A dealer in mechanical music sells to collectors and looks after every piece it sells in its own workshop, often for decades. It needs a new clockwork singing bird box: a small case whose lid springs open so that a tiny feathered bird can rise, sing, turn, and move its beak, wings and tail with the notes. At the end of the song the bird must hide and the lid must shut without help.

Owners carry the box to friends and fairs, so it needs a fitted travel case. Whatever is used for winding must stow in the box itself. One light push starts a song. The box must have the look of dark polished tortoiseshell and gilt, but contain nothing from a protected species, because it is sent abroad. It lives indoors, at 10 to 30 °C, and plays a few songs a day. A watchmaker opens it every five years, and must be able to take it apart and put it back without destroying parts.

| Need | Target or limit |
|---|---|
| Yearly volume | 150 |
| Box, shut, over everything | at most 110 × 80 × 40 mm |
| Travel case, shut, over everything | at most 150 × 110 × 55 mm |
| Mass of both | at most 550 g |
| Songs from one winding | 4 |
| Length of a song | 13 to 16 s |
| Range of the song | 5 to 10 kHz |
| Bird, beak to tail | at least 22 mm |
| Bird's turn during the song | at least 100° |
| Push to start | at most 3 N |
| Grip on the box's two sides | 10 N |
| Workshop interval | 5 years |

---

## What the box has to hold

The height decides most. A 40 mm box must hold a spring, a train, an air supply and a bird over 22 mm long. I choose a case of 100 × 65 mm, with a 5.5 mm compartment across the back for the key. That leaves 96 × 53.5 mm for the movement: bellows at the left, barrel in the middle, train at the right, bird above.

## Hiding the bird

A bird that sinks upright needs its own 14.6 mm and a stroke of about 19.6 mm, so 34 mm in all. The tallest box allowed has 37 mm under its grille, and the post would run straight through the levers. A bird that lies down needs about 10 mm, and finds it between the upper plate and the shut lid, which are 14 mm apart. So the post stands in a carrier that swings 90° about an axis at the front. The grille's opening follows the lying bird's outline, and a hinged flap fills most of it while the bird stands.

Two sprung racks move the bird. One swings the carrier, with 3.3 mm of travel on a 14-tooth pinion. The other rides in the carrier and turns the post, with 3.8 mm on 12 teeth. A push rod runs up the hollow post, so turning does not disturb it. A cone on the air lever moves 1.4 mm under the rod at 23° and lifts it 0.6 mm with each note. That works the beak through 26°, the wings 23° and the tail 13°.

## One pipe or eight

Eight fixed pipes of 4.5 mm take 36 mm of width side by side, or 18 in two rows. They need a valve and a cam each, and they cannot glide between notes. One stopped pipe with a piston can. A quarter wave is 17.2 mm at 5 kHz and 8.6 mm at 10 kHz, so the piston must move 8.6 mm; its cam gives 8.9.

The windway is 0.3 mm². At 0.6 kPa air leaves at 32 m/s. With a flow coefficient of 0.76 the pipe takes 0.76 × 0.3 × 32 = 7.3 cm³/s.

## Air on both strokes

The crank's 1.3 mm throw swings the pump board 4.5°, which sweeps 1.1 cm³. There are 144 strokes in a song. At 16 s that is 9.9 cm³/s, or an estimated 8.5 after the folded skins take their share. A single-acting pump gives half. Over the longest note, 0.9 s, it would fall 2.7 cm³ short, and the reservoir sweeps only 2.2. So the pump works both ways, and the reservoir smooths the reversals.

Air runs in drilled ducts through boards, head block and chest. There are no hoses or cables.

## Spring, train and tempo

One turn of the barrel is one song, so the five cams sit on the barrel's own hub. A separate cam arbor would add a mesh and take floor space. The ribbon is 6 × 0.28 × 820 mm: 205,000 × 6 × 0.28³ / 12 / 820 × 2π = 17 N mm a turn. Fully wound it gives about 160 N mm, and 92 after four songs.

The train steps up 10 × 7.2 × 7.2 = 518 to the fan in module 0.3. The first pinion takes 160 / 15 = 10.7 N, about 80 MPa at its tooth root (form factor 0.3), which is light for C45, as that yields above 300 MPa.

Vanes alone cannot hold the tempo. At 251 rad/s, a 13 s song, two vanes of 10 mm radius take about 0.0014 N mm, or 0.7 at the barrel. The first song has 3 × 17 = 51 N mm more than the fourth. So two 0.39 g shoes on spring strips fly out 0.5 mm to a brass cup. They touch at about 210 rad/s, a 15.5 s song. At 13 s they take about 2 × 0.04 N × 7 mm × 0.18 = 0.1 N mm, which is 52 at the barrel. Bending the strips sets the tempo. The vanes remain as something for the stop lever to catch.

| Motion | Needs | Has |
|---|---|---|
| Pump | 0.26 N at the board, about 15 N mm at the barrel | 92 N mm at the end of song four |
| Laying the bird down | up to 15 N mm at the lever, about 11 at the barrel | the same |
| Turning the bird | 0.75 N × 25 mm = 19 N mm at the lever, about 6 at the barrel | the same |
| Winding | 160 N mm | 12 N from each finger on the key |

About 60 N mm is left for friction during the song, whichever levers rise together. If the slide isn't pushed fully home, the cam must lift the stop lever as well, which takes about 50 N mm for a moment. Arbors run in oiled plain holes with 0.1 mm end play.

## Starting, stopping and the lid

The slide pushes a pin on the stop lever. That frees the vane, and a wire spring on the lever opens the lid 72°. At the end the lever drops into its cam's notch, a finger shuts the lid, and the vane is caught. The push is (4.0 N × 8.9 mm + 0.7 N × 24 mm) / 32 mm = 1.6 N. The slide's keeper only pushes the pin, so a hand cannot force the lever against its cam.

## Materials at 150 a year

Nothing here repays a mould or a press tool.

| Pieces | Material | Process, and what it asks |
|---|---|---|
| Case, rear flap, bottom | cellulose acetate | milled and polished; 2 mm walls, rounded inner corners |
| Plates, cams | brass C360 | milled; pivots bored from one zero, cams dowelled as a pack |
| Barrel, wheels | brass C360 | turned or milled, then hobbed |
| Pinions, levers' arbors, post | steel C45 | turned; hobbed or given flats |
| Barrel's arbor | alloy steel 42CrMo4 | turned, squared for key and ratchet |
| Followers, ratchet, click | spring steel | cut flat |
| Levers' arms; uprights, pump link, bird's frames | steel C45; brass C260 | cut flat |
| Grille; bezel and lid | gilt brass C260; C360 | laser pierced; milled and engraved |
| Slide, key, flap arm | brass CC754S | lost-wax cast |
| Bellows' boards and block | maple | cut or milled, drilled |
| Skins, valve flaps | leather | cut and folded |
| Bird's body, wings, tail, beak | resin | printed, under real dyed feathers except the beak |
| Tray, cover | beech | routed, with a dark blue leather-look paint |

Acetate gives the look of shell without the animal. Mainspring, screws, pins, hinges, glass eyes and feathers are bought.

## Building it and opening it again

The barrel, levers, train and chest go on the base plate, and the upper plate closes them in. Arms, bird's carrier, bellows and grille follow. The post is held in mesh while the bird is set on it in line with the grille. The case is then lowered over the standing bird and held by four side screws, and the lid is pinned last.

For service, the lid's pin and those four screws free the case. Shellac in the movement and bird yields to spirit. Windows in the upper plate show the fan and the pitch lever.

## Check against the brief

| Target | Verdict |
|---|---|
| 150 a year | to be tested; feathering and skin work are slow handwork |
| Box size | met: 100 × 71 × 34 mm of 110 × 80 × 40, with the slide's bird and the lid's hinge |
| Travel case size | met: 132 × 96.4 × 47.5 mm of 150 × 110 × 55, with button and hinges |
| Mass | estimated 430 g; to be weighed |
| Four songs | to be tested; the ribbon gives about eight turns |
| 13 to 16 s | to be tested; set at the governor |
| 5 to 10 kHz | the piston's 8.9 mm is only just over the 8.6 needed; the mouth's effect on pitch must be worked out, then the pipe tuned |
| Bird's length | met: 26.5 mm, where 22 is the least |
| Turn | met: 120°, for at least 100° |
| Bird hides, lid shuts unaided | to be tested; the cams lay the bird down 6° of the barrel's turn before they drop the stop lever |
| Push to start | 1.6 N before friction; to be measured |
| Grip of 10 N | uprights see 56 MPa; the case's walls are to be tested |
| Five years, 10 to 30 °C | to be tested; the skins are the likeliest to age |
| Taken apart without destroying parts | to be tested; screws and shellac undo, soldered and pressed groups stay whole. But the barrel's cover and the valve's plug are pressed in over the mainspring and a leather facing: they must draw unharmed, or be screwed |
| No protected species | acetate replaces the shell; feathers and skins must be bought with proof of species |
| Key stowed in the box | met: 4.8 mm thick, in the 5.5 mm compartment |

Some weak spots stay open. There is no stopwork, so only the ribbon itself ends the winding, and a fifth song would run slow; a stopwork of four turns has to be added. The followers have 0.2 mm to the neighbouring cams, and 0.1 after end play, so the plates' spacing matters, and the tolerances of pillars, cams and arbors must be summed before release. The box must leave its travel case and be turned over for winding; the dealer has yet to be asked if that suits. The bird's heading is set by hand, so it must be tried lying in the grille's opening before the shellac hardens.

design.py (build123d, millimetres) builds the pieces and their assembly, and ends with product, the parts list, where each made piece names the folder of its shop programs. Its other words: bodies: what moves as one, the first standing still; joins: how the copies of a body hold; joints: a tree, each at 0 in the pose drawn; flexible: thin and springy; loops: pins that close a linkage; couples: gears, screws, belts and cables; followers: pushed along until they touch; springs: their two ends; order: each copy with the way it comes from, and how far; show: about six seconds of the product at work; slings: cloth or cord fast to two bodies; bends: pressed aside as the other moves; limbs: a latch, tab or flap that bends as part of its piece; yearly: how many are made in a year; spec: the ratings, loads, sizes and flows of such a product; drives: what moves each axis. Part 1 of 4:

FILE: design.py
import functools
import math

from build123d import *


def polar(centre, radius, angle):
    return (centre[0] + radius * math.cos(math.radians(angle)), centre[1] + radius * math.sin(math.radians(angle)))


def bearing(a, b):
    return math.degrees(math.atan2(b[1] - a[1], b[0] - a[0]))


def swung(point, centre, angle):
    return polar(centre, math.dist(point, centre), bearing(centre, point) + angle)


def seen_from(origin, point):
    return (point[0] - origin[0], point[1] - origin[1], *point[2:])


# Travel case
TRAY_W, TRAY_D, TRAY_H, TRAY_WALL, TRAY_FLOOR, TRAY_Y = 132, 92, 12, 4.2, 3, -6.7
TRAY_CORNER, TRAY_EDGE = 3, 1
TRAY_FRONT, TRAY_BACK = TRAY_Y - TRAY_D / 2, TRAY_Y + TRAY_D / 2
TRAY_INNER = TRAY_FRONT + TRAY_WALL
COVER_H, COVER_WALL, COVER_TOP, COVER_EDGE, COVER_OPEN = 35.5, 4.6, 3, 3, 112
CLOTH, SEAT_PLAY, PIPING_T, PIPING_H, PIPING_GAP = 1, 0.4, 1, 2, 8
BUTT_L, BUTT_LEAF, BUTT_T, BUTT_KNUCKLE, BUTT_X = 14, 6, 0.6, 1.8, 38
BUTT_AXIS = (TRAY_BACK + BUTT_KNUCKLE / 2 + 0.1, TRAY_H)
BUTT_NAILS = [(-4.5, 4.2), (4.5, 4.2)]
NAIL_D, NAIL_L, NAIL_PILOT = 1, 3.2, 0.7
BUTTON_D, BUTTON_OUT, BUTTON_Z, BUTTON_STEM = 3, 2.5, 7.6, 2
TONGUE_W, TONGUE_T, TONGUE_TOP, TONGUE_TIP, BARB_Z, BARB_OUT, BARB_CROWN = 6.4, 1, 17.6, 0.3, 13.4, 0.8, 0.6
LEAF_L, LEAF_H, LEAF_T, LEAF_NAILS, LEAF_ROOT = 48, 4.4, 0.6, (-34, -30), -28
STRIKE_L, STRIKE_T, STRIKE_NAILS = 16, 0.8, [(x, 2.9 - TRAY_D / 2) for x in (-6.3, 6.3)]

# Case
CASE_W, CASE_D, WALL, CASE_Z, CASE_EDGE, DOME = 100, 65, 2, 8.5, 39, 1.5
PANEL_T, CEILING, INSIDE_R, PARTITION, PARTITION_T = 1, 37.5, 3, 23, 1.5
BASE_Z = CASE_Z + PANEL_T
DOOR_T, RIDGE_W, RIDGE_H, LUG_W, LUG_H, DOOR_PIN, DOOR_PIN_SEAT, DOOR_PIN_HOLE = 2.5, 53, 2.3, 4, 4, 0.8, 0.85, 4.6
DOOR_AXIS = (CASE_D / 2 - DOOR_T / 2, BASE_Z + 1.5)
CASE_BACK = CASE_D / 2 - DOOR_T - 0.05
HEEL_X, HEEL_T, HEEL_H, HEEL_FOOT, HEEL_ANGLE, HEEL_R = 7, 0.4, 3, 5, 20, 2
SNAP_Z, SNAP_NECK, SNAP_BULB, SNAP_FLANK, SNAP_L, SNAP_SEAT = 34, 2, 2.7, 38, 4.9, 1.8
SNAP_WIRE, SNAP_SPAN, SNAP_Y, SNAP_BEND, SNAP_PRELOAD = 0.6, 32, 27.4, 1, 0.1
BOTTOM_SCREWS = [(x, y) for x in (-38, 38) for y in (-24, 13)]
KEY_HOLE, KEY_PIPE, KEY_L, KEY_SPAN, SQUARE = 6, 4.8, 22, 20, 2.5
SLIDE_X, SLIDE_Z, SLIDE_TRAVEL, STEM_L, STEM_H, STEM_SCREW = 25.6, 29, 4.7, 10, 2.8, 2.5
KEEPER_T, KEEPER_W, KEEPER_DOWN, KEEPER_UP, KEEPER_REACH = 0.6, 11, 2.4, 4.6, 6.2

# Bezel, grille and lid
OVAL_A, OVAL_B, OVAL_GAP = 22, 19, 0.2
BEZEL_W, BEZEL_H, BEZEL_RIDGE, BEZEL_OUTER_H, BEZEL_INNER_H, LEAF_CUTS, LEAF_CUT_R = 3, 1.45, 1.1, 0.85, 1.15, 24, 0.5
GRILLE_Z, GRILLE_T, GRILLE_RIM, SCROLL_W, FLAP_GAP = 39.6, 0.8, 1.2, 0.8, 0.25
NOTCH_W, NOTCH_Y, POST_SLOT, TONGUE_Y, FLAP_LEFT = 7.8, 12.6, 5.4, -8.6, -9.8
GRILLE_PILLARS = [(-5.9, 14.2), (5.9, 14.2), (18.2, -6)]
GRILLE_SCREWS = [*GRILLE_PILLARS, (-9, -14.8)]
BIRD_HOLE = [(2.7, -5.4), (6, -5), (9.5, -3.8), (15, -3), (16.2, -1), (15, 1.2), (9, 2.2), (4, 4), (0, 6), (-2.8, 8.2), (-4.4, 10.8),
             (-7.3, 11.8), (-9.8, 10.5), (-12.3, 9), (-12, 7), (-9.7, 5.6), (-8.8, 1.6), (-7.3, -1.6), (-5.2, -3.8), (-2.7, -5.2)]
# Scrolls: x, y, radius, direction of the stalk, hand
GRILLE_SCROLLS = [(7.4, -11.2, 3.6, 200, 1), (-7, -9.4, 3.2, -20, -1), (14.2, -8, 3, 60, -1), (-14.2, -8, 3.4, 120, 1), (-17.6, -0.6, 3, -80, -1),
                  (-11.8, -0.4, 2.4, 70, 1), (-15.8, 6.6, 2.8, 30, 1), (-10.8, 13.4, 2.2, 200, -1), (16, 6.2, 3.4, 250, 1), (10.6, 12, 3, -30, -1),
                  (9, 6, 2.4, 170, -1), (2.6, 9, 2.8, 100, 1), (18.8, -1, 1.9, 90, 1)]
FLAP_SCROLLS = [(-3.4, 1.2, 3.5, 110, -1), (3, -1, 2.8, 180, 1), (-6.6, 7.6, 2.2, -60, 1), (12.8, -0.9, 1.7, 180, -1)]
LID_AXIS, LID_OPEN, LID_T, LID_UNDER, ENGRAVED = (17.2, 41.4), 72, 0.6, -0.2, 0.15
KNUCKLE_D, KNUCKLE_L, KNUCKLE_GAP, LID_PIN, LID_ARM_T = 2, 2.9, 0.05, 0.8, 1.5
LID_PIN_L = LID_ARM_T + 4 * KNUCKLE_L + 2 * KNUCKLE_GAP
LID_CRANK, LID_CRANK_SHUT, BEZEL_RELIEF, BEZEL_RELIEF_H = 2.9, 35, (-4.5, 1.5, 17, 20.5), 0.45
LID_CRANK_AT = polar((0, 0), LID_CRANK, LID_CRANK_SHUT - 90)
LID_CRANK_OPEN = polar(LID_AXIS, LID_CRANK, LID_CRANK_SHUT - 90 - LID_OPEN)

# Frame of the movement
PLATE_T, UPPER_Z, PLAY, PRESS, ARBOR_PRESS, END_PLAY = 1.5, 25.6, 0.04, 0.03, 0.02, 0.05
DECK, UPPER_TOP = BASE_Z + PLATE_T, UPPER_Z + PLATE_T
BASE_X, BASE_FRONT, BASE_BACK = CASE_W / 2 - WALL - 0.1, -CASE_D / 2 + WALL + 0.1, PARTITION - 0.1
UPPER_OUTLINE = [(-18.2, -18), (-11, -29.4), (45.5, -29.4), (45.5, 22.4), (-18.2, 22.4)]
UPRIGHT_YS, UPRIGHT_W, UPRIGHT_T, UPRIGHT_TENON, SIDE_SCREW_Z = (-24.4, 16), 5, 2, 3, 33.5
PILLARS, PILLAR_D, PILLAR_FOOT, PILLAR_PLAY = [(-7, -26), (42.6, -26.4), (41, 18)], 4, 3, 0.03
STUD_FOOT, GRILLE_PILLAR_D = 2, 2.6

# Barrel and train
MODULE, SHIFT, BACKLASH = 0.3, 0.4, 0.03
BARREL_TEETH, WHEEL_TEETH, PINION_TEETH, POST_TEETH, LIFT_TEETH = 100, 72, 10, 12, 14
BARREL = (4, 5)
SECOND = polar(BARREL, MODULE * (BARREL_TEETH + PINION_TEETH) / 2, -45)
CRANK = polar(SECOND, MODULE * (WHEEL_TEETH + PINION_TEETH) / 2, -70)
FAN = polar(CRANK, MODULE * (WHEEL_TEETH + PINION_TEETH) / 2, 0)
CAM_Z, CAM_T, CAM_BORE, CAM_DOWEL_R, CAM_DOWEL, HUB_JOURNAL = 11.5, 1, 9, 7.5, 1.5, 8
DRUM_Z, DRUM_D, DRUM_BORE, DRUM_FLOOR, DRUM_H, RIM_T, DRUM_COVER_T, DRUM_COVER_D = CAM_Z + 5 * CAM_T, 28.4, 26.8, 0.8, 7.7, 1.5, 0.7, 27.4
ARBOR_D, CORE_D, KEY_ROOM, HOOK_D = 3.6, 8, 13.6, 1
RIBBON_W, RIBBON_T, RIBBON_TURNS = 6, 0.28, 15
RIBBON_Z = DRUM_Z + DRUM_FLOOR + 0.1
RATCHET_R, RATCHET_ROOT, RATCHET_TEETH, RATCHET_RAKE, LEVER_T = 4.2, 3.4, 16, 4, 0.8
CLICK, CLICK_STUD, CLICK_WIRE_TIP = (9.4, 11.2), (12.4, -5.5), (10.06, 6.93)
CLICK_WIRE, WIRE_TAIL, CLICK_KNEE, CLICK_KNEE_R, CLICK_KNEE_ANGLE = 0.4, 1.4, 3, 3, 20
PIVOT, JOURNAL, SHAFT, WHEEL_T = 1.2, 2, 2.2, 0.8
SECOND_WHEEL_Z, CRANK_WHEEL_Z = 24.5, 12
FAN_R, VANE_Z, VANE_H, VANE_T, FAN_HUB_Z, FAN_HUB_D, FAN_HUB_H, FAN_HUB_FLAT, FAN_SLIT_R = 10, 13.8, 6.2, 0.4, 13.6, 8.5, 3, 4, 1.6
STRIP_Z, STRIP_W, STRIP_T, SHOE_Z, SHOE_H, SHOE_R, SHOE_W = 14, 1.2, 0.1, 21.4, 3, 6.5, 9.2
CUP_Z, CUP_D, CUP_BORE, CUP_FLOOR, CUP_SPIGOT = 20.9, 15.6, 14, 0.8, 4
THROW, DISC_D, DISC_Z, DISC_H, DISC_BORE, DISC_THREAD, DISC_SCREW_Z, LINK_BOW = 1.3, 6.5, 28.4, 7, 2.6, 3.6, 1.4, 4.5
SHOULDER_D, SHOULDER_L, COLLAR_D, COLLAR_H = 2.5, 1, 2.4, 1.3

# Bird's lift and turn
POST_Y, LIFT_Z, SLEEVE_D = -12, 36, 4.3
LIFT_RANGE, TURN_RANGE, ROD_STROKE = 90, 120, 0.6
POST_D, POST_TOP, POST_PINION, ROD_D, ROD_BORE, ROD_TIP, ROD_TOP = 2.4, 6.5, (-3.5, -1.7), 0.8, 0.9, -6.4, 11.5
PINION_ROOM, POST_RELIEF, LIFT_FLAT, LIFT_FLAT_X = 4.7, (1.1, 5), 0.85, -5.4
RACK_D, RACK_HEAD_D, RACK_HEAD_L, RACK_SPRING_L = 2, 3.2, 2, 7.5
RACK_PITCH_LINE = RACK_D / 2 - MODULE
TURN_RACK = (MODULE * POST_TEETH / 2 + RACK_PITCH_LINE, -2.6)
LIFT_RACK_X, LIFT_RACK_Z = -15.3, LIFT_Z - MODULE * LIFT_TEETH / 2 - RACK_PITCH_LINE
TURN_TRAVEL, LIFT_TRAVEL = math.radians(TURN_RANGE) * MODULE * POST_TEETH / 2, math.radians(LIFT_RANGE) * MODULE * LIFT_TEETH / 2
CARRIER_LEFT, CARRIER_RIGHT, CARRIER_FRONT, CARRIER_TOP, CARRIER_BOTTOM, CARRIER_SCREW_X = -6, 5, -3.1, 2, -4.2, -4.1
FINGER, FINGER_T, FINGER_PIN = (5.7, 2.5), 1.2, 1
BRACKET_FOOT, BRACKET_SCREWS = 2, [(-15.3, -5), (-14.6, -14.4)]
FLAP_AXIS, FLAP_ARM_Y, FLAP_PEG, FLAP_SPRING_X, FLAP_BAR_Z, STAND_D = (43.5, 35.7), -1, (9.2, -1), 33, 36.2, 3.2
CROSSBAR_L, CROSSBAR_HOLE, STAND_PIN, STAND_PIN_L = 18, 3.4, 1, 6
STANDS = [(FLAP_AXIS[0], FLAP_ARM_Y + side * ((CROSSBAR_L + STAND_D) / 2 + END_PLAY)) for side in (-1, 1)]

# Levers: each follower has its pivot's direction from the barrel, its arm, its nose's radius as drawn, and its side
LEVER_CIRCLE, NOSE_R, FOLLOWER_T, FINGER_ARM, ARBOR_BODY, FLAT = 17, 0.6, 0.6, 0.9, 2.6, 0.65
FOLLOWERS = {"lift": (135, 7.5, 11.7, -1), "turn": (30, 10, 13.4, 1), "pitch": (280, 7.5, 13.6, -1), "air": (224, 6, 15.2, 1), "stop": (2, 9, 15, -1)}
PIVOTS = {name: polar(BARREL, LEVER_CIRCLE, f[0]) for name, f in FOLLOWERS.items()}
CAM_LEVEL = {name: CAM_Z + k * CAM_T for k, name in enumerate(FOLLOWERS)}
ARM_Z = {"lift": LIFT_RACK_Z - LEVER_T / 2, "turn": UPPER_TOP + 1.3, "air": UPPER_TOP + 0.2, "stop": UPPER_TOP + 0.2}
LIFT_ARM, ARM_TIP_R = 7.3, 0.9
LIFT_SWING = 2 * math.degrees(math.asin(LIFT_TRAVEL / 2 / LIFT_ARM))
LIFT_TIP = polar(PIVOTS["lift"], LIFT_ARM, 180 - LIFT_SWING / 2)
LIFT_RACK_END = LIFT_TIP[1] - ARM_TIP_R
PAD_X, PAD_Y, PAD_W, PAD_TOP, TURN_ARM_BOW = CARRIER_RIGHT + RACK_SPRING_L + RACK_HEAD_L, -11.9, 7, 34.5, 16.8
TURN_SWING, AIR_SWING, STOP_SWING, PITCH_SWING = -8.6, 8.3, -8.3, 11.5
START_PIN, STOP_FINGER, LID_FINGER_X, LID_FINGER_T, FINGER_TOP = (SLIDE_X, -26.5), polar(FAN, FAN_R + 2.4, 70), -3.2, 0.6, 39.95
STOP_HOOK, STOP_ANCHOR, PITCH_HOOK, PITCH_ANCHOR, HOOK_PIN, START_PIN_D = (23, 14.5), (44, 14.5), (7.6, -17.5), (-4.6, -22), 1, 1.5
LID_STUD, LID_WIRE, LID_WIRE_Z, LID_WIRE_WAY, LID_WIRE_KNEE, LID_WIRE_BEND = (27, 19), 0.7, 5.9, 172, 3.5, 2
PITCH_HUB_Z, PITCH_HUB_TOP, PITCH_HUB_D, PITCH_HUB_BORE, PITCH_SEAT, PITCH_ARM_Z = 13.1, 20.1, 4.2, 2.5, 3.5, 16.9
HUB_D, HUB_H, HUB_OFFSET, SET_SCREW_L = 4.6, 2.6, 0.6, 2
HUB_WAY = {"lift": 90, "turn": 90, "air": 100, "stop": 0}  # where the flats look, and the driver comes from
CONE_R, CONE_SLOPE, CONE_FLAT, CONE_OFFSET = 2.5, 23, 0.3, 0.8
CONE = polar((0, POST_Y), CONE_OFFSET, bearing(PIVOTS["air"], (0, POST_Y)) + 90)
CONE_TOP = LIFT_Z + ROD_TIP + (CONE_OFFSET - ROD_D / 2 - CONE_FLAT) * math.tan(math.radians(CONE_SLOPE))

# The programme, one song in a turn of the barrel: barrel angle, swing of the lever
STOP_AT = 329
NOTES = [(12, 15), (24, 26), (34, 36), (44, 46), (54, 66), (78, 80), (88, 90), (98, 100), (108, 128), (142, 145), (154, 157), (166, 168),
         (176, 178), (186, 188), (196, 208), (220, 222), (230, 232), (240, 242), (250, 252), (260, 262), (270, 278), (358, 363)]
PROGRAMME = {
    "lift": [(170, 0), (286, 0), (304, LIFT_SWING / 2), (322, LIFT_SWING), (341, LIFT_SWING), (353, 0)],
    "turn": [(8, 0), (38, TURN_SWING), (58, TURN_SWING), (82, TURN_SWING / 4), (98, TURN_SWING / 4), (122, TURN_SWING), (140, TURN_SWING), (168, 0),
             (182, 0), (204, TURN_SWING * 0.75), (246, TURN_SWING * 0.75), (280, 0)],
    "pitch": [(angle, PITCH_SWING * low) for angle, low in [(6, 0), (18, -0.7), (26, -0.7), (36, -0.1), (44, -0.6), (66, 0.9), (72, 0.9), (88, -0.5), (96, -0.1),
              (106, -1), (112, -1), (140, 1), (148, 1), (160, 0), (168, 0.4), (176, -0.2), (184, 0.2), (196, -1), (204, -1), (222, 0.3), (230, -0.2),
              (238, 0.2), (246, -0.3), (266, 1), (272, 1), (290, 0)]],
    "air": sorted({row for on, off in NOTES for row in ((on - 5, AIR_SWING), (on, 0), (off, 0), (off + 3, AIR_SWING))}),
    "stop": [(140, 0), (STOP_AT - 1, 0), (STOP_AT - 1.2, STOP_SWING), (STOP_AT + 1.5, STOP_SWING), (STOP_AT + 10, 0)],
}

# Bellows, chest and whistle
FAN_CENTRE, FAN_STEP, BOARD_ROOT, BOARD_L, BOARD_T, BOARD_Z, BOARD_H = (-20, 34.5), 8, 23.5, 36, 3, 12, 22
DUCT, PORT, INLET, INLET_AT, OUTLET_AT, DUCT_Z, PUMP_PIN_AT, PUMP_PIN_HOLE = 1.6, 3, 1.3, 20, 9, 15, 33.5, 5.6
SKIN, FILM, PLEAT_LEAN, MARGIN, MARGIN_NOTCH, LAP_RELIEF, GUSSET_START, ROOT_SKIN = 0.2, 0.1, 35, 1.45, 0.7, 0.5, 3.5, (-2.5, 5)
CARD, CARD_INSET, CARD_START, HINGE_T, HINGE_GAP, HINGE_KERF, KERF_W = 0.15, 0.5, 10, 0.4, 0.8, 2.2, 0.45
SPILL_AT, SPILL_POST_AT, SPILL_SCREW_L = (11, 7), 4.3, 8
VALVE_FLAP, BLOCK_BACK, BLOCK_LEFT, ROOM_FLOOR, ROOM, CAP_T = (4, 6), 21.6, -32, 16.6, (-29.5, -20.5, 19.5, 32), 1
BLOCK_SCREWS, BLOCK_FOOT, BLOCK_TOP = [(-22.5, 18.6), (-28, 18.6)], 16, BOARD_Z + BOARD_H + FILM
RESERVOIR_SPRING_AT, RESERVOIR_SPRING_L, RESERVOIR_SEAT = 17, 7, 0.8
PIPE_X, VALVE_Z, WHISTLE_Z, FEED_Z = -15.25, CAM_LEVEL["air"] + CAM_T / 2, 19.6, 21.4
CHEST_W, CHEST_FRONT, CHEST_BACK, SEAT_Y, RISER_Y, FEED_Y, VALVE_BORE, SOCKET_L = 6.5, 12, 22.6, 16.8, 15.1, 19.6, 4, 2
WIRE, FACING_T, VALVE_HEAD_T, PLUG_T, GUIDE_Y, PADDLE_R = 1, 0.5, 0.6, 1, -2.5, 1
PADDLE = polar(PIVOTS["air"], 7, 180 - AIR_SWING / 2)
VALVE_SLACK = 0.2  # the valve seats before its lever is home
VALVE_LIFT = PADDLE[1] - swung(PADDLE, PIVOTS["air"], AIR_SWING)[1] - VALVE_SLACK
WHISTLE_D, WHISTLE_BORE, WHISTLE_L, MOUTH_Y, MOUTH_L, WINDWAY, FIPPLE_L = 4.5, 3.5, 24, 9.5, 1, 0.25, 3.5
PISTON_L, PISTON_Y, PISTON_PIN, PISTON_SOCKET, PISTON_LEG, PISTON_TRAVEL = 6, 0.5, (PIPE_X, -17.6), 3, 9.6, 10
PISTON_RATE = math.radians(PIVOTS["pitch"][0] - PIPE_X)  # mm for a degree of the pitch lever

# Bird, from the lift axis: sections as breast point, back point, half width
BODY = [((8, 9.9), (8, 12.4), 1.5), ((5.5, 9.1), (5.9, 13.3), 2.2), ((2, 8.6), (3, 14.7), 2.9), ((-2, 8.8), (0.3, 16.2), 3.3),
        ((-5, 10.3), (-1.6, 17.3), 3.35), ((-7.1, 12.6), (-2.8, 18.4), 3.1), ((-8.1, 15.6), (-3.6, 19.5), 2.7), ((-8.5, 18.6), (-4.3, 20.6), 2.35),
        ((-8.9, 20.8), (-4.9, 21.8), 2.1), ((-8.75, 22.3), (-5.7, 22.7), 1.6), ((-8, 23.1), (-6.7, 23.2), 0.6)]
SHELL_T, BELLY, SPIGOT_D, SPIGOT_TOP, FRAME_FOOT = 0.65, 8.5, 3.2, 9.8, 8.9
FRAME_T, FRAME_GAP, LIFTER_T, BIRD_PIN, BIRD_PLAY = 0.5, 0.9, 0.6, 0.6, 0.05
BEAK_AXIS, BEAK_KNOB, TAIL_AXIS, TAIL_KNOB, KNOB_R, SHELL_PIN = (-7.7, 20), (-6.4, 20.3), (6, 11.1), (3.3, 11.4), 0.35, (2.5, 12.9)
BEAK_RANGE, TAIL_RANGE, BEAK_ROOM = 26, 12.7, 1.3
WING_AXIS, BRIDGE_X = (1.45, 14.8), -3.1
WING_RANGE = 2 * math.degrees(math.atan(ROD_STROKE / 2 / WING_AXIS[0]))
WING_ARM_X = {-1: BRIDGE_X - FRAME_T - 0.05, 1: BRIDGE_X + FRAME_T + 0.05}
ROD_SPRING, ROD_SPRING_D, ROD_SPRING_L, PEG_W, PEG_TOP = (0.3, 12.2), 1.5, 2, 1, 14.9
EYE, EYE_D = (-7.5, 1.55, 22.1), 1.1
FEATHER_ROOT, FEATHER_TIP, BODY_FEATHERS, TAIL_FEATHERS = 0.07, 0.22, (13, 6), (3, 3)  # heights over the shell; rows, and feathers in each on one side

LOW = (Align.CENTER, Align.CENTER, Align.MIN)
CORNER = (Align.MIN, Align.MIN, Align.MIN)


# ---- Shapes that many pieces share; those that return nothing draw into the open sketch or part


def bar(*knots, mode=Mode.ADD):
    """A tapering strip through knots (x, y, radius)."""
    faces = [Face(Wire.make_circle(r, Plane((x, y, 0)))) for x, y, r in knots]
    for a, b in zip(knots, knots[1:]):
        way, side = bearing(a, b), math.degrees(math.acos((a[2] - b[2]) / math.dist(a[:2], b[:2])))
        corners = [polar(a, a[2], way - side), polar(b, b[2], way - side), polar(b, b[2], way + side), polar(a, a[2], way + side)]
        faces.append(Face(Wire.make_polygon([(*p, 0) for p in corners])))
    for face in faces:
        add(face, mode=mode)


def outline(points, mode=Mode.ADD):
    area = sum(a[0] * b[1] - a[1] * b[0] for a, b in zip(points, [*points[1:], points[0]]))
    Polygon(*(points if area > 0 else points[::-1]), align=None, mode=mode)


def patch(x0, x1, y0, y1, radius=0, mode=Mode.ADD):
    with Locations(((x0 + x1) / 2, (y0 + y1) / 2)):
        if radius:
            RectangleRounded(abs(x1 - x0), abs(y1 - y0), radius, mode=mode)
        else:
            Rectangle(abs(x1 - x0), abs(y1 - y0), mode=mode)


def rounds(d, *points, mode=Mode.SUBTRACT):
    with Locations(*[tuple(p) for p in points]):
        Circle(d / 2, mode=mode)


def bore(d, start, way, depth, point=False):
    """A hole of that depth from start; point: it ends in the drill's cone."""
    plane = Plane(origin=start, z_dir=way)
    add(Solid.make_cylinder(d / 2, depth, plane), mode=Mode.SUBTRACT)
    if point:
        add(Solid.make_cone(d / 2, 0, 0.3 * d, plane.offset(depth)), mode=Mode.SUBTRACT)


def countersink(head, start, way):
    add(Solid.make_cone(head / 2, 0, head / 2, Plane(origin=start, z_dir=way)), mode=Mode.SUBTRACT)


def arcs(*points):
    """A face bounded by arcs: each runs from one point through the next to the one after."""
    ring = [(*p, 0) for p in (*points, points[0])]
    face = Face(Wire([Edge.make_three_point_arc(*ring[k:k + 3]) for k in range(0, len(points), 2)]))
    return face if face.normal_at().Z > 0 else -face


def leaf(root, tip, width):
    """A pointed leaf or feather."""
    middle, way = ((root[0] + tip[0]) / 2, (root[1] + tip[1]) / 2), bearing(root, tip)
    return arcs(root, polar(middle, width / 2, way - 90), tip, polar(middle, width / 2, way + 90))


def steps(z0, *stages, lead=0.1):
    """Half section (radius, z) of a turned piece from its stages (diameter, up to z), with a lead-in at both ends."""
    points, z = [], z0
    for d, top in stages:
        points, z = [*points, (d / 2, z), (d / 2, top)], top
    (r0, _), (r1, _) = points[0], points[-1]
    return [(0, z0), (r0 - lead, z0), (r0, z0 + lead), *points[1:-1], (r1, z - lead), (r1 - lead, z), (0, z)]


def spun(section):
    """Revolves a half section about Z."""
    add(Solid.revolve(Face(Wire.make_polygon([(r, 0, z) for r, z in section])), 360, Axis.Z))


def gear(teeth, shift=0.0):
    """Involute outline of 20 degrees with a tooth on +X."""
    pitch = MODULE * teeth / 2
    base, tip, root = pitch * math.cos(math.radians(20)), pitch + MODULE * (1 + shift), pitch - MODULE * (1.25 - shift)
    involute = lambda r: math.tan(math.acos(min(base / r, 1))) - math.acos(min(base / r, 1))
    thick = MODULE * (math.pi / 2 + 2 * shift * math.tan(math.radians(20))) - BACKLASH
    half = lambda r: math.degrees(thick / 2 / pitch + involute(pitch) - involute(r))
    middle, points = (root + tip) / 2, []
    for k in range(teeth):
        rows = [(root, -half(root)), (middle, -half(middle)), (tip, -half(tip)), (tip, 0), (tip, half(tip)), (middle, half(middle)), (root, half(root)), (root, 180 / teeth)]
        points += [polar((0, 0), r, 360 * k / teeth + a) for r, a in rows]
    return arcs(*points)


def tip_d(teeth, shift=0.0):
    return MODULE * (teeth + 2 + 2 * shift)


def coil(outer, wire, length):
    with BuildPart() as spring:
        Cylinder(outer / 2, length, align=LOW)
        Hole(outer / 2 - wire)
    return spring.part


def bent_wire(d, corners, radius):
    """It starts along X."""
    with BuildPart() as wire:
        with BuildLine() as path:
            FilletPolyline(*corners, radius=radius)
        with BuildSketch(Plane.YZ.offset(corners[0][0])):
            Circle(d / 2)
        sweep(path=path.line)
    return wire.part


def rod(d, length):
    with BuildPart() as wire:
        Cylinder(d / 2, length, align=LOW)
    return wire.part


def flat(width, height, thickness):
    with BuildPart() as sheet:
        Box(width, height, thickness, align=LOW)
    return sheet.part




def make_tray():
    with BuildPart() as tray:
        with BuildSketch():
            RectangleRounded(TRAY_W, TRAY_D, TRAY_CORNER)
        extrude(amount=TRAY_H)
        fillet(tray.edges().group_by(Axis.Z)[-1] + tray.edges().group_by(Axis.Z)[0], TRAY_EDGE)
        with BuildSketch(Plane.XY.offset(TRAY_FLOOR)):
            RectangleRounded(TRAY_W - 2 * TRAY_WALL, TRAY_D - 2 * TRAY_WALL, 2)
            patch(-TONGUE_W / 2 - 1.2, TONGUE_W / 2 + 1.2, TRAY_INNER - TRAY_Y - TONGUE_T, 0, 1.5)
        extrude(amount=TRAY_H, mode=Mode.SUBTRACT)
        bore(BUTTON_D + 0.5, (0, -TRAY_D / 2, BUTTON_Z), (0, 1, 0), TRAY_WALL)
    return tray.part


def make_cover():
    """Drawn shut, with its rim on z = 0."""
    with BuildPart() as cover:
        with BuildSketch():
            RectangleRounded(TRAY_W, TRAY_D, TRAY_CORNER + 0.5)
        extrude(amount=COVER_H)
        fillet(cover.edges().group_by(Axis.Z)[-1], COVER_EDGE)
        fillet(cover.edges().group_by(Axis.Z)[0], TRAY_EDGE)
        with BuildSketch():
            RectangleRounded(TRAY_W - 2 * COVER_WALL, TRAY_D - 2 * COVER_WALL, 4)
        extrude(amount=COVER_H - COVER_TOP, mode=Mode.SUBTRACT)
        # Room for the catch, and the strike's mortise
        with BuildSketch():
            patch(-TONGUE_W / 2 - 1.2, TONGUE_W / 2 + 1.2, TRAY_INNER - TRAY_Y - TONGUE_T - BARB_OUT - 0.2, 0, 1.5)
        extrude(amount=TONGUE_TOP - TRAY_H + 1, mode=Mode.SUBTRACT)
        with BuildSketch():
            patch(-STRIKE_L / 2, STRIKE_L / 2, -TRAY_D / 2 + 1.2, 0, 1.5)
        extrude(amount=STRIKE_T, mode=Mode.SUBTRACT)
        for at in STRIKE_NAILS:
            bore(NAIL_PILOT, (*at, 0), (0, 0, 1), NAIL_L, point=True)
    return cover.part


def satin_form(inset):
    with BuildPart() as form:
        with BuildSketch(Plane.XY.offset(STRIKE_T)):
            RectangleRounded(TRAY_W - 2 * (COVER_WALL + inset), TRAY_D - 2 * (COVER_WALL + inset), 4 - inset)
        extrude(amount=COVER_H - COVER_TOP - STRIKE_T - inset)
        fillet(form.edges().group_by(Axis.Z)[-1], 2 - inset)
    return form.part


def make_satin():
    with BuildPart() as satin:
        add(satin_form(0))
        add(satin_form(CLOTH), mode=Mode.SUBTRACT)
    return satin.part


def pad_form(inset, draped=True):
    """The pad with the box's seat, from the tray's floor; cloth that is draped over it rounds its edges."""
    top, seat = TRAY_H - TRAY_FLOOR - inset, CASE_Z - TRAY_FLOOR - inset
    with BuildPart() as form:
        with BuildSketch():
            half_w, half_d = TRAY_W / 2 - TRAY_WALL - PIPING_T - inset, TRAY_D / 2 - TRAY_WALL - PIPING_T - inset
            patch(-half_w, half_w, TRAY_Y - half_d + 0.4, TRAY_Y + half_d + PIPING_T, 2.5 - inset)
        extrude(amount=top)
        with BuildSketch(Plane.XY.offset(seat)):
            patch(-CASE_W / 2 - SEAT_PLAY - inset, CASE_W / 2 + SEAT_PLAY + inset, -CASE_D / 2 - SEAT_PLAY - inset, TRAY_BACK + 5, 0.8 + inset)
        extrude(amount=top, mode=Mode.SUBTRACT)
        if draped:
            floor = form.faces().filter_by(Axis.Z).sort_by(Axis.Z)[1]
            fillet(floor.edges().sort_by(Axis.Y)[:-1], SEAT_PLAY + inset)
            fillet(form.edges().group_by(Axis.Z)[-1], CLOTH + 0.1 - inset)
    return form.part


def make_velvet():
    with BuildPart() as velvet:
        add(pad_form(0))
        add(pad_form(CLOTH), mode=Mode.SUBTRACT)
    return velvet.part


def make_pad_board():
    with BuildPart() as board:
        add(pad_form(CLOTH, draped=False))
    return board.part


def make_piping():
    """A card strip on edge, along half of the front and one side."""
    half_w, front, back = TRAY_W / 2 - TRAY_WALL, TRAY_INNER, TRAY_BACK - TRAY_WALL - 2
    with BuildPart() as piping:
        with BuildSketch(Plane.XY.offset(-PIPING_H / 2)):
            patch(-half_w, half_w, front, back + 10, 2)
            patch(-half_w + PIPING_T, half_w - PIPING_T, front + PIPING_T, back + 20, 2 - PIPING_T, Mode.SUBTRACT)
            patch(PIPING_GAP / 2, half_w, front, back, mode=Mode.INTERSECT)
        extrude(amount=PIPING_H)
    return piping.part


def make_catch_leaf():
    with BuildPart() as spring:
        with BuildSketch():
            patch(-LEAF_L, TONGUE_W / 2, -LEAF_H / 2, LEAF_H / 2, 1)
            rounds(BUTTON_STEM, (0, 0))
            rounds(NAIL_D + 0.1, *[(x, 0) for x in LEAF_NAILS])
        extrude(amount=LEAF_T)
    return spring.part


def make_catch_tongue():
    """The dome of its barb runs out at the very tip, and leads the strike in."""
    top, barb, crown = TONGUE_TOP - BUTTON_Z, BARB_Z - BUTTON_Z, TONGUE_T + BARB_OUT
    ball = ((top - barb - BARB_CROWN) ** 2 + (crown - TONGUE_TIP) ** 2) / (2 * (crown - TONGUE_TIP))
    with BuildPart() as tongue:
        with BuildSketch():
            with Locations((0, barb)):
                Ellipse(TONGUE_W / 2, top - barb)
            patch(-TONGUE_W, TONGUE_W, 0, barb, mode=Mode.SUBTRACT)
        extrude(amount=crown + 1)
        add(Solid.make_sphere(ball, Plane((0, barb + BARB_CROWN, crown - ball), x_dir=(0, 0, -1), z_dir=(1, 0, 0))), mode=Mode.INTERSECT)
        with BuildSketch():
            patch(-TONGUE_W / 2, TONGUE_W / 2, -LEAF_H / 2, barb)
            rounds(BUTTON_STEM, (0, 0))
        extrude(amount=TONGUE_T)
    return tongue.part


BUTTON_L = TRAY_WALL - TONGUE_T + BUTTON_OUT
BUTTON_SECTION = steps(-TONGUE_T - LEAF_T, (BUTTON_STEM - 0.05, 0), (BUTTON_D, BUTTON_L), lead=0.2)


def make_button():
    with BuildPart() as button:
        spun(BUTTON_SECTION)
    return button.part


def make_strike():
    with BuildPart() as strike:
        with BuildSketch():
            patch(-STRIKE_L / 2, STRIKE_L / 2, -TRAY_D / 2 + 1.2, -TRAY_D / 2 + COVER_WALL, 1.5)
            patch(-TONGUE_W / 2 - 0.6, TONGUE_W / 2 + 0.6, TRAY_INNER - TRAY_Y - TONGUE_T - 0.1, 0, mode=Mode.SUBTRACT)
            rounds(NAIL_D + 0.1, *STRIKE_NAILS)
        extrude(amount=STRIKE_T)
    return strike.part


def make_butt(side):
    """Half of a bought butt hinge about X: side -1 hangs down and has the pin, 1 stands up."""
    back = TRAY_BACK - BUTT_AXIS[0]
    spans = [(-BUTT_L / 2, -2.55), (2.55, BUTT_L / 2)] if side < 0 else [(-2.5, 2.5)]
    with BuildPart() as butt:
        with BuildSketch(Plane.XZ.offset(-back - BUTT_T)):
            patch(-BUTT_L / 2, BUTT_L / 2, side * (BUTT_KNUCKLE / 2 + 0.1), side * BUTT_LEAF)
            for x0, x1 in spans:
                patch(x0, x1, 0, side * BUTT_LEAF)
            rounds(NAIL_D + 0.1, *[(x, side * z) for x, z in BUTT_NAILS])
        extrude(amount=BUTT_T)
        for x0, x1 in spans:
            add(Solid.make_cylinder(BUTT_KNUCKLE / 2, x1 - x0, Plane.YZ.offset(x0)))
        if side < 0:
            add(Solid.make_cylinder(0.4, BUTT_L, Plane.YZ.offset(-BUTT_L / 2)))
        else:
            bore(0.86, (-BUTT_L / 2, 0, 0), (1, 0, 0), BUTT_L)
    return butt.part


def make_nail(head=1.8):
    """An escutcheon pin; with a head of 0, a panel pin driven flush."""
    with BuildPart() as nail:
        spun([(0, -NAIL_L), (NAIL_D / 2, 1 - NAIL_L), (NAIL_D / 2, 0), *([(head / 2, 0), (head / 3, 0.3), (0, 0.35)] if head else [(0, 0)])])
    return nail.part



SIDE_SCREWS = [(side, y) for side in (-1, 1) for y in UPRIGHT_YS]
SNAP_WIRE_Z = SNAP_Z + (SNAP_NECK - PLAY + SNAP_WIRE) / 2 - SNAP_PRELOAD
CSK = {1.2: 2.3, 1.6: 3, 2: 3.8}  # heads of DIN 963 screws


def cushion():
    """The top, which swells from straight edges."""
    across, along = (0, 1.4, 0.8, 1.4, 0), (0, 2, 0, 2, 0)
    front, depth = -CASE_D / 2, CASE_BACK + CASE_D / 2
    return Face.make_bezier_surface([[(CASE_W * (i / 4 - 0.5), front + depth * j / 4, CASE_EDGE - BASE_Z + DOME * a * b) for j, b in enumerate(along)] for i, a in enumerate(across)])


def make_case():
    inner = CASE_W / 2 - WALL
    with BuildPart() as case:
        add(Solid.extrude(cushion(), (0, 0, -CASE_EDGE)).split(Plane.XY, Keep.TOP))
        with BuildSketch():
            for side in (-1, 1):
                patch(side * (CASE_W / 2 - LUG_W), side * CASE_W / 2, CASE_BACK, CASE_D / 2)
        extrude(amount=LUG_H)
        # Room for the movement, and the key's compartment behind it
        with BuildSketch():
            patch(-inner, inner, -CASE_D / 2 + WALL, PARTITION, INSIDE_R)
            patch(LUG_W - CASE_W / 2, CASE_W / 2 - LUG_W, PARTITION + PARTITION_T, CASE_D, INSIDE_R)
        extrude(amount=CEILING - BASE_Z, mode=Mode.SUBTRACT)
        # Oval opening with room for the lid's finger and spring, and the bezel's seat
        with BuildSketch():
            Ellipse(OVAL_A + 1, OVAL_B + 1)
            patch(-5, 3, 0, OVAL_B + 2, 1.5)
        extrude(amount=CASE_EDGE, mode=Mode.SUBTRACT)
        with BuildSketch(Plane.XY.offset(GRILLE_Z - BASE_Z)):
            Ellipse(OVAL_A + OVAL_GAP + BEZEL_W + 0.05, OVAL_B + OVAL_GAP + BEZEL_W + 0.05)
        extrude(amount=5, mode=Mode.SUBTRACT)
        with BuildSketch(Plane.XZ.offset(CASE_D / 2 - WALL)):
            with Locations((SLIDE_X - SLIDE_TRAVEL / 2, SLIDE_Z - BASE_Z)):
                RectangleRounded(STEM_L + SLIDE_TRAVEL + 0.1, STEM_H + 0.2, 0.75)
        extrude(amount=WALL, mode=Mode.SUBTRACT)
        for side, y in SIDE_SCREWS:
            bore(1.7, (side * CASE_W / 2, y, SIDE_SCREW_Z - BASE_Z), (-side, 0, 0), WALL)
            countersink(CSK[1.6], (side * CASE_W / 2, y, SIDE_SCREW_Z - BASE_Z), (-side, 0, 0))
        bore(DOOR_PIN_SEAT, (-CASE_W / 2, DOOR_AXIS[0], DOOR_AXIS[1] - BASE_Z), (1, 0, 0), CASE_W)
        for side in (-1, 1):
            bore(SNAP_WIRE + 0.05, (side * SNAP_SPAN / 2, PARTITION, SNAP_WIRE_Z - BASE_Z), (0, 1, 0), PARTITION_T)
    return case.part


def make_rear_flap():
    """Drawn about its pins, with Z toward the front."""
    half, top, foot = CASE_W / 2, CASE_EDGE - DOOR_AXIS[1], -DOOR_T / 2
    lug = BASE_Z + LUG_H + 0.6 - DOOR_AXIS[1]
    with BuildPart() as flap:
        with BuildSketch(Plane.XY.offset(-DOOR_T / 2)):
            patch(-half, half, lug, top)
            patch(LUG_W + 0.1 - half, half - LUG_W - 0.1, foot, top)
            add(arcs((-RIDGE_W / 2, top), (-RIDGE_W / 2 + 1.4, top + 1.1), (-RIDGE_W / 2 + 3.5, top + RIDGE_H - 0.6), (0, top + RIDGE_H),
                     (RIDGE_W / 2 - 3.5, top + RIDGE_H - 0.6), (RIDGE_W / 2 - 1.4, top + 1.1), (RIDGE_W / 2, top), (0, top - 1)))
        extrude(amount=DOOR_T)
        fillet(flap.edges().filter_by(Axis.X).group_by(Axis.Y)[0].sort_by(Axis.Z)[0], 1)
        for side in (-1, 1):
            bore(DOOR_PIN_SEAT, (side * (half - LUG_W - 0.1), 0, 0), (-side, 0, 0), DOOR_PIN_HOLE, point=True)
        bore(SNAP_NECK, (0, SNAP_Z - DOOR_AXIS[1], DOOR_T / 2), (0, 0, -1), SNAP_SEAT)
    return flap.part


SNAP_FOOT = CASE_D / 2 - DOOR_T - SNAP_Y + SNAP_WIRE / 2 * math.tan(math.radians(SNAP_FLANK / 2))
SNAP_CREST = SNAP_FOOT + (SNAP_BULB - SNAP_NECK + PLAY) / 2 / math.tan(math.radians(SNAP_FLANK))
SNAP_SECTION = [(0, -SNAP_SEAT), ((SNAP_NECK - PLAY) / 2, -SNAP_SEAT), ((SNAP_NECK - PLAY) / 2, SNAP_FOOT), (SNAP_BULB / 2, SNAP_CREST), (SNAP_BULB / 2, SNAP_CREST + 0.2),
                (SNAP_NECK / 4, SNAP_L), (0, SNAP_L)]
SNAP_PATH = [(0, 0), (SNAP_Y - PARTITION, 0), (SNAP_Y - PARTITION, SNAP_SPAN), (0, SNAP_SPAN)]


def make_catch_stud():
    """Stands in the rear flap's inner face; its bulb snaps under the wire."""
    with BuildPart() as stud:
        spun(SNAP_SECTION)
    return stud.part


def make_flap_catch():
    """A staple of spring wire in the partition; it lets the flap go at about 3.4 N."""
    return bent_wire(SNAP_WIRE, SNAP_PATH, SNAP_BEND)


def make_bottom():
    with BuildPart() as bottom:
        with BuildSketch():
            Rectangle(CASE_W, CASE_D)
            rounds(KEY_HOLE, BARREL)
            rounds(1.3, *BOTTOM_SCREWS)
        extrude(amount=PANEL_T)
        for at in BOTTOM_SCREWS:
            countersink(CSK[1.2], (*at, 0), (0, 0, 1))
    return bottom.part


HEEL_RISE = DOOR_AXIS[0] - DOOR_T / 2 - PARTITION - PARTITION_T - HEEL_T + (HEEL_R + HEEL_T / 2) * (1 / math.cos(math.radians(HEEL_ANGLE)) - 1)
HEEL_LEG = HEEL_RISE / math.sin(math.radians(HEEL_ANGLE))


def make_heel_spring():
    """A bow between the partition and the rear flap's square heel; its 4 N take up the hinge's play and hold the flap open with 5 N mm."""
    knee = (HEEL_FOOT, HEEL_T / 2)
    crown = polar(knee, HEEL_LEG, HEEL_ANGLE)
    with BuildPart() as spring:
        with BuildSketch():
            with BuildLine():
                FilletPolyline((0, HEEL_T / 2), knee, crown, polar(crown, HEEL_LEG, -HEEL_ANGLE), radius=HEEL_R + HEEL_T / 2)
            trace(line_width=HEEL_T)
        extrude(amount=HEEL_H)
    return spring.part


KEY_SOCKET = 5


def make_key(socket=True):
    """Its pipe stands on z = 0; the square socket fits the winding square."""
    with BuildPart() as key:
        with BuildSketch(Plane.XZ):
            for side in (-1, 1):
                bar((side * 1.5, KEY_L - 6, 2.5), (side * (KEY_SPAN / 2 - 3.5), KEY_L - 3.5, 3.5))
            rounds(2.5, (KEY_SPAN / 2 - 3.5, KEY_L - 3.5), (3.5 - KEY_SPAN / 2, KEY_L - 3.5))
        extrude(amount=0.8, both=True)
        spun(steps(0, (KEY_PIPE, KEY_L - 3), lead=0.3))
        if socket:
            with BuildSketch():
                Rectangle(SQUARE + 0.1, SQUARE + 0.1)
            extrude(amount=KEY_SOCKET, mode=Mode.SUBTRACT)
            bore(SQUARE + 0.1, (0, 0, 0), (0, 0, 1), KEY_SOCKET + 2, point=True)
    return key.part


STEM_DEPTH, SLIDE_HOLE = WALL + 0.1, 2.4


def make_slide(tapped=True):
    """A dove with spread wings, its back on z = 0, on a stem that runs in the case's slot."""
    wing = [(2.6, 2.1), (4, 3.3), (5.8, 3.7), (9.4, 3.3), (13.2, 3.9), (12.9, 2.7), (11.8, 1.7), (7.4, -0.4), (2.6, -1.9), (2, 0)]
    with BuildPart() as slide:
        with BuildSketch():
            for side in (-1, 1):
                add(arcs(*[(side * x, y) for x, y in wing]))
            add(arcs((-1.7, -2), (-2, -3.6), (-2.5, -5), (0, -5.5), (2.5, -5), (2, -3.6), (1.7, -2), (0, 0)))
            Circle(2.7)
        extrude(amount=1.1)
        # Flight feathers and tail, then the coverts, then the wings' leading edges
        with BuildSketch():
            for side in (-1, 1):
                for k in range(6):
                    root = (5 - 0.45 * k, 2.6 - 0.45 * k)
                    tip = (12.6 - 1.55 * k, 2.7 - 0.78 * k)
                    add(leaf((side * root[0], root[1]), (side * tip[0], tip[1]), 0.6))
            for k in range(-2, 3):
                add(leaf((0.5 * k, -2), (1.05 * k, -5.2 + 0.08 * k * k), 0.65))
        extrude(amount=1.35)
        with BuildSketch():
            for side in (-1, 1):
                for k in range(4):
                    bar((side * (4.2 - 0.6 * k), 2.3 - 0.55 * k, 0.42), (side * (7.4 - 1.15 * k), 2.1 - 0.85 * k, 0.36))
        extrude(amount=1.6)
        with BuildSketch():
            for side in (-1, 1):
                bar((side * 2.4, 1.3, 0.6), (side * 4.4, 2.85, 0.5), (side * 6, 3.1, 0.45), (side * 9.4, 2.85, 0.35), (side * 12.5, 3.3, 0.3))
        extrude(amount=1.85)
        # Breast, neck, head and beak
        add(Solid.make_sphere(3.1, Plane((0, 0, 0.6)), 0, 90))
        Cylinder(3.1, 0.6, align=LOW)
        head = Plane((0, 2.2, 0))
        add(Solid.make_cylinder(1.75, 3.6, head))
        add(Solid.make_sphere(1.75, head.offset(3.6), 0, 90))
        add(Solid.make_cone(0.75, 0.2, 1.9, Plane((0.6, 1.8, 4.2), z_dir=(0.25, -0.15, 1))))
        with BuildSketch():
            RectangleRounded(STEM_L, STEM_H, 0.75)
        extrude(amount=-STEM_DEPTH)
        if tapped:
            for side in (-1, 1):
                bore(1.2, (side * STEM_SCREW, 0, -STEM_DEPTH), (0, 0, 1), SLIDE_HOLE, point=True)
    return slide.part


KEEPER_BEND, KEEPER_SHOULDER, KEEPER_FACE = 0.6, 3, -START_PIN_D / 2 - 0.08

def make_keeper():
    """Lies inside the front wall on z = 0. Its shelf only pushes the start pin, so a hand can't force the stop lever against its cam."""
    with BuildPart() as keeper:
        with BuildSketch(Plane.YZ):
            patch(-KEEPER_DOWN - 5, KEEPER_UP, 0, -KEEPER_REACH - 5, KEEPER_BEND + KEEPER_T)
            patch(-KEEPER_DOWN - 9, KEEPER_UP - KEEPER_T, -KEEPER_T, -KEEPER_REACH - 9, KEEPER_BEND, Mode.SUBTRACT)
            patch(-KEEPER_DOWN, KEEPER_UP, 0, -KEEPER_REACH, mode=Mode.INTERSECT)
        extrude(amount=KEEPER_W / 2, both=True)
        with BuildSketch():
            patch(KEEPER_FACE, KEEPER_W, KEEPER_SHOULDER, KEEPER_UP + 1)
        extrude(amount=-KEEPER_REACH, mode=Mode.SUBTRACT)
        for side in (-1, 1):
            bore(1.3, (side * STEM_SCREW, 0, 0), (0, 0, -1), KEEPER_T)
    return keeper.part


# ---- Bezel, grille and lid


def on_oval(out, angle):
    return ((OVAL_A + OVAL_GAP + out) * math.cos(math.radians(angle)), (OVAL_B + OVAL_GAP + out) * math.sin(math.radians(angle)))


def leaf_cuts():
    """Start and end of each graver stroke of the wreath, as the centre of the cutter."""
    cuts, pitch = [], 180 / LEAF_CUTS
    for side in (-1, 1):
        for k in range(LEAF_CUTS - 1):
            angle = -90 + (k + 0.25) * pitch
            for out, z, lead in ((BEZEL_W + 0.35, BEZEL_OUTER_H - 0.3, 1.6), (-0.35, BEZEL_INNER_H - 0.25, 1)):
                start, end = on_oval(BEZEL_RIDGE, angle), on_oval(out, angle + lead * pitch)
                cuts.append(((side * start[0], start[1], BEZEL_H + LEAF_CUT_R + 0.03), (side * end[0], end[1], z + LEAF_CUT_R - 0.08)))
    return cuts


def bezel_blank():
    oval = lambda out, z: Wire.make_ellipse(OVAL_A + OVAL_GAP + out, OVAL_B + OVAL_GAP + out, Plane.XY.offset(z))
    with BuildPart() as ring:
        add(Solid.make_loft([oval(BEZEL_W, 0), oval(BEZEL_W, BEZEL_OUTER_H), oval(BEZEL_RIDGE + 0.15, BEZEL_H)], ruled=True))
        add(Solid.make_loft([oval(0, 0), oval(0, BEZEL_INNER_H), oval(BEZEL_RIDGE - 0.15, BEZEL_H)], ruled=True), mode=Mode.SUBTRACT)
    return ring.part


def make_bezel():
    with BuildPart() as bezel:
        add(bezel_blank())
        strokes = [(Vector(a), Vector(b) - Vector(a)) for a, b in leaf_cuts()]
        add([Solid.make_cylinder(LEAF_CUT_R, way.length, Plane(start, z_dir=way)) for start, way in strokes], mode=Mode.SUBTRACT)
        # Room underneath for the tip of the lid's spring
        with BuildSketch():
            patch(*BEZEL_RELIEF, 1)
        extrude(amount=BEZEL_RELIEF_H, mode=Mode.SUBTRACT)
    return bezel.part


def band(a, b, c, width):
    """A strip of even width along the arc from a through b to c."""
    centre = Edge.make_three_point_arc((*a, 0), (*b, 0), (*c, 0)).arc_center
    centre, radius = (centre.X, centre.Y), math.dist(a, (centre.X, centre.Y))
    side = lambda p, way: polar(centre, radius + way * width / 2, bearing(centre, p))
    end = lambda p, q: polar(p, width / 2, bearing(centre, p) + (90 if math.sin(math.radians(bearing(q, p) - bearing(centre, p))) > 0 else -90))
    return arcs(side(a, 1), side(b, 1), side(c, 1), end(c, b), side(c, -1), side(b, -1), side(a, -1), end(a, b))


def volute(x, y, radius, way, hand, turn=360):
    """Points of a spiral that winds in to a third of its radius, three to each arc."""
    marks = [polar((x, y), radius * (1 - 0.66 * k / 6), way + hand * turn * k / 6) for k in range(7)]
    return [marks[k:k + 3] for k in (0, 2, 4)]


def scrollwork(scrolls):
    """Volutes, each with an eye and a fringe of leaves."""
    faces = []
    for x, y, radius, way, hand in scrolls:
        spiral = volute(x, y, radius, way, hand)
        faces += [band(*three, SCROLL_W + 0.15 + 0.02 * k) for k, three in enumerate(spiral)]
        faces.append(Face(Wire.make_circle(0.3 * radius, Plane((*polar((x, y), 0.2 * radius, way + hand * 25), 0)))))
        for k in range(round(1.5 + 1.3 * radius)):
            part = k / round(1.5 + 1.3 * radius)
            angle = way + hand * (300 * part + 5)
            root = polar((x, y), radius * (1 - 0.55 * part) - 0.2, angle)
            tip = polar((x, y), radius + 2.4, angle - hand * 22)
            middle = polar(((root[0] + tip[0]) / 2, (root[1] + tip[1]) / 2), 0.35, angle + hand * 90)
            faces += [leaf(root, tip, 1.55), band(root, middle, tip, 0.7)]
    return faces


def bird_hole(grow):
    """The opening that the bird and its post swing through, grown by so much."""
    rim = Edge.make_spline([(*p, 0) for p in BIRD_HOLE], periodic=True)
    marks = [rim.position_at(k / 60) + rim.tangent_at(k / 60).cross(Vector(0, 0, 1)) * grow for k in range(60)]
    with BuildSketch() as hole:
        add(arcs(*[(p.X, p.Y) for p in marks]))
        bar((0, POST_Y, POST_SLOT / 2 + grow), (0, -3, POST_SLOT / 2 + grow))
    return hole.sketch


def piercings(field, scrolls):
    """What the scrollwork leaves open of a field; gaps too small to saw stay solid."""
    gaps = field.cut(*scrollwork(scrolls)).faces()
    return [Face(gap.outer_wire()) for gap in gaps if gap.area > 0.4 and gap.area / gap.outer_wire().length > 0.19]


def make_grille():
    with BuildSketch() as field:
        Ellipse(OVAL_A - GRILLE_RIM, OVAL_B - GRILLE_RIM)
        add(bird_hole(SCROLL_W), mode=Mode.SUBTRACT)
        patch(-8, 8, NOTCH_Y - 1, OVAL_B + 5, 3, Mode.SUBTRACT)
        rounds(4, *GRILLE_SCREWS)
    with BuildPart() as grille:
        with BuildSketch():
            Ellipse(OVAL_A, OVAL_B)
            add(bird_hole(0), mode=Mode.SUBTRACT)
            patch(-NOTCH_W / 2, NOTCH_W / 2, NOTCH_Y, OVAL_B + 5, 1.5, Mode.SUBTRACT)
            add(piercings(field.sketch, GRILLE_SCROLLS), mode=Mode.SUBTRACT)
            rounds(1.3, *GRILLE_SCREWS)
        extrude(amount=GRILLE_T)
        for at in GRILLE_SCREWS:
            countersink(CSK[1.2], (*at, GRILLE_T), (0, 0, -1))
    return grille.part


def flap_outline(inset):
    with BuildSketch() as shape:
        add(bird_hole(-inset))
        patch(FLAP_LEFT - FLAP_GAP + inset, OVAL_A, TONGUE_Y - FLAP_GAP + inset, OVAL_B, mode=Mode.INTERSECT)
    return shape.sketch


def make_grille_flap():
    with BuildSketch() as field:
        add(flap_outline(FLAP_GAP + SCROLL_W))
        rounds(3.4, FLAP_PEG)
    with BuildPart() as flap:
        with BuildSketch():
            add(flap_outline(FLAP_GAP))
            add(piercings(field.sketch, FLAP_SCROLLS), mode=Mode.SUBTRACT)
            rounds(1.3, FLAP_PEG)
        extrude(amount=GRILLE_T)
    return flap.part


def lid_engraving():
    """Arcs of the graver, three points each: a border, a cartouche and two scrolls with leaves on each side."""
    half = [[on_oval(-2.6, a + b) for b in (0, 22.5, 45)] for a in (-90, -45, 0)]
    half += [[(0, -14), (3.6, -10.6), (7.6, -8.2)], [(7.6, -8.2), (9.6, -2), (8.4, 4.6)], [(8.4, 4.6), (6.2, 8.4), (2, 9.6)], [(1.5, 13.4), (6.5, 13.2), (11.5, 11.8)]]
    half += volute(14, 2.6, 3.4, 250, 1, 340) + volute(12.2, -6.6, 2.6, 100, -1, 300)[:2] + [[(8.6, 9.8), (11.2, 9.2), (13.2, 7.8)], [(5.4, -13.4), (8.2, -12.4), (10.4, -10.8)]]
    return [[(side * x, y) for x, y in three] for side in (-1, 1) for three in half]


def make_lid(engraved=True):
    """Drawn shut, with its underside on z = 0."""
    hinge_side = LID_AXIS[0] - KNUCKLE_D / 2
    with BuildPart() as lid:
        with BuildSketch():
            Ellipse(OVAL_A, OVAL_B)
            patch(-OVAL_A, OVAL_A, hinge_side - 0.2, OVAL_B, mode=Mode.SUBTRACT)
            patch(-KNUCKLE_L - LID_ARM_T / 2, KNUCKLE_L + LID_ARM_T / 2, 0, hinge_side)
        extrude(amount=LID_T)
        if engraved:
            with BuildSketch(Plane.XY.offset(LID_T)):
                add([band(*three, 1 + 0.004 * (k % 5)) for k, three in enumerate(lid_engraving())])
            extrude(amount=-ENGRAVED, mode=Mode.SUBTRACT)
    return lid.part


def make_lid_arm():
    """Drawn about the hinge with the lid shut: x toward the back, y up. Its toe comes up under the grille and stops the open lid."""
    under = GRILLE_Z - LID_AXIS[1] - 0.09
    toe = [(*swung((y, under - radius), (0, 0), LID_OPEN), radius) for y, radius in ((-2.6, 0.95), (NOTCH_Y - LID_AXIS[0] - 0.4, 0.6))]
    with BuildPart() as arm:
        with BuildSketch():
            bar((*LID_CRANK_AT, 0.85), *toe)
            bar((0, 0, KNUCKLE_D / 2), (LID_CRANK_AT[0] / 2, LID_CRANK_AT[1] / 2, 0.55), (*LID_CRANK_AT, 0.8))
            add(arcs((-0.5, LID_UNDER), (-3, LID_UNDER + 0.01), (-5, LID_UNDER), (-5.1, -0.45), (-5, -0.7), (-4, -0.76), (-3, -0.95), (-1, -1.6), (0.8, -2.5), (0.4, -1)))
            rounds(LID_PIN + 0.05, (0, 0))
            rounds(LID_PIN, LID_CRANK_AT)
        extrude(amount=LID_ARM_T / 2, both=True)
    return arm.part


KNUCKLE_SECTION = steps(0, (KNUCKLE_D, KNUCKLE_L))


def make_lid_pin():
    return rod(LID_PIN, LID_PIN_L)


def make_knuckle():
    with BuildPart() as knuckle:
        spun(KNUCKLE_SECTION)
        bore(LID_PIN + 0.05, (0, 0, 0), (0, 0, 1), KNUCKLE_L)
    return knuckle.part


# ---- Frame of the movement

LEVER_ARBORS = [PIVOTS[name] for name in ARM_Z]
RESERVOIR_POST_AT = RESERVOIR_SPRING_L - RESERVOIR_SEAT + BOARD_T / 2


def board_place(k):
    """Board k of the bellows' fan, from the right: X runs from its root to its tip, Y to its right-hand face."""
    return Pos(*polar(FAN_CENTRE, BOARD_ROOT, 270 - k * FAN_STEP), BOARD_Z) * Rot(0, 0, 270 - k * FAN_STEP)


def on_board(k, along, across, up=0):
    return tuple((board_place(k) * Pos(along, across, up)).position)


POST_MORTISE = on_board(3, RESERVOIR_SPRING_AT, -RESERVOIR_POST_AT - 1)[:2]
SPILL_POST = on_board(3, SPILL_AT[0], -SPILL_POST_AT)[:2]
# Holes of the plates: diameter, kind, places
BASE_HOLES = [(HUB_JOURNAL, "ream", [BARREL]), (PILLAR_FOOT, "ream", PILLARS), (PILLAR_FOOT, "ream", [PIVOTS["pitch"]]),
              (PIVOT, "pivot", [SECOND, CRANK, FAN, *LEVER_ARBORS]), (HOOK_PIN, "drill", [PITCH_ANCHOR]),
              (STUD_FOOT, "ream", [SPILL_POST]), (1.2, "tap", BOTTOM_SCREWS), (2.2, "sunk", [(PIPE_X, RISER_Y)]), (1.8, "sunk", BLOCK_SCREWS)]
UPPER_HOLES = [(ARBOR_D, "ream", [BARREL]), (JOURNAL, "ream", [CRANK, *LEVER_ARBORS]), (STUD_FOOT, "ream", [*GRILLE_PILLARS, CLICK_STUD, *STANDS]),
               (PILLAR_FOOT, "ream", PILLARS), (CUP_SPIGOT, "ream", [FAN]), (PIVOT, "pivot", [SECOND]), (HOOK_PIN, "drill", [STOP_ANCHOR]),
               (2.2, "drill", [(PIPE_X, FEED_Y)]), (1.6, "tap", [CLICK, *BRACKET_SCREWS])]
SUNK_HEAD = {2.2: CSK[2], 1.8: 3.2}
FLAP_SPRING_D, FLAP_SPRING_SEAT = 3, 0.6
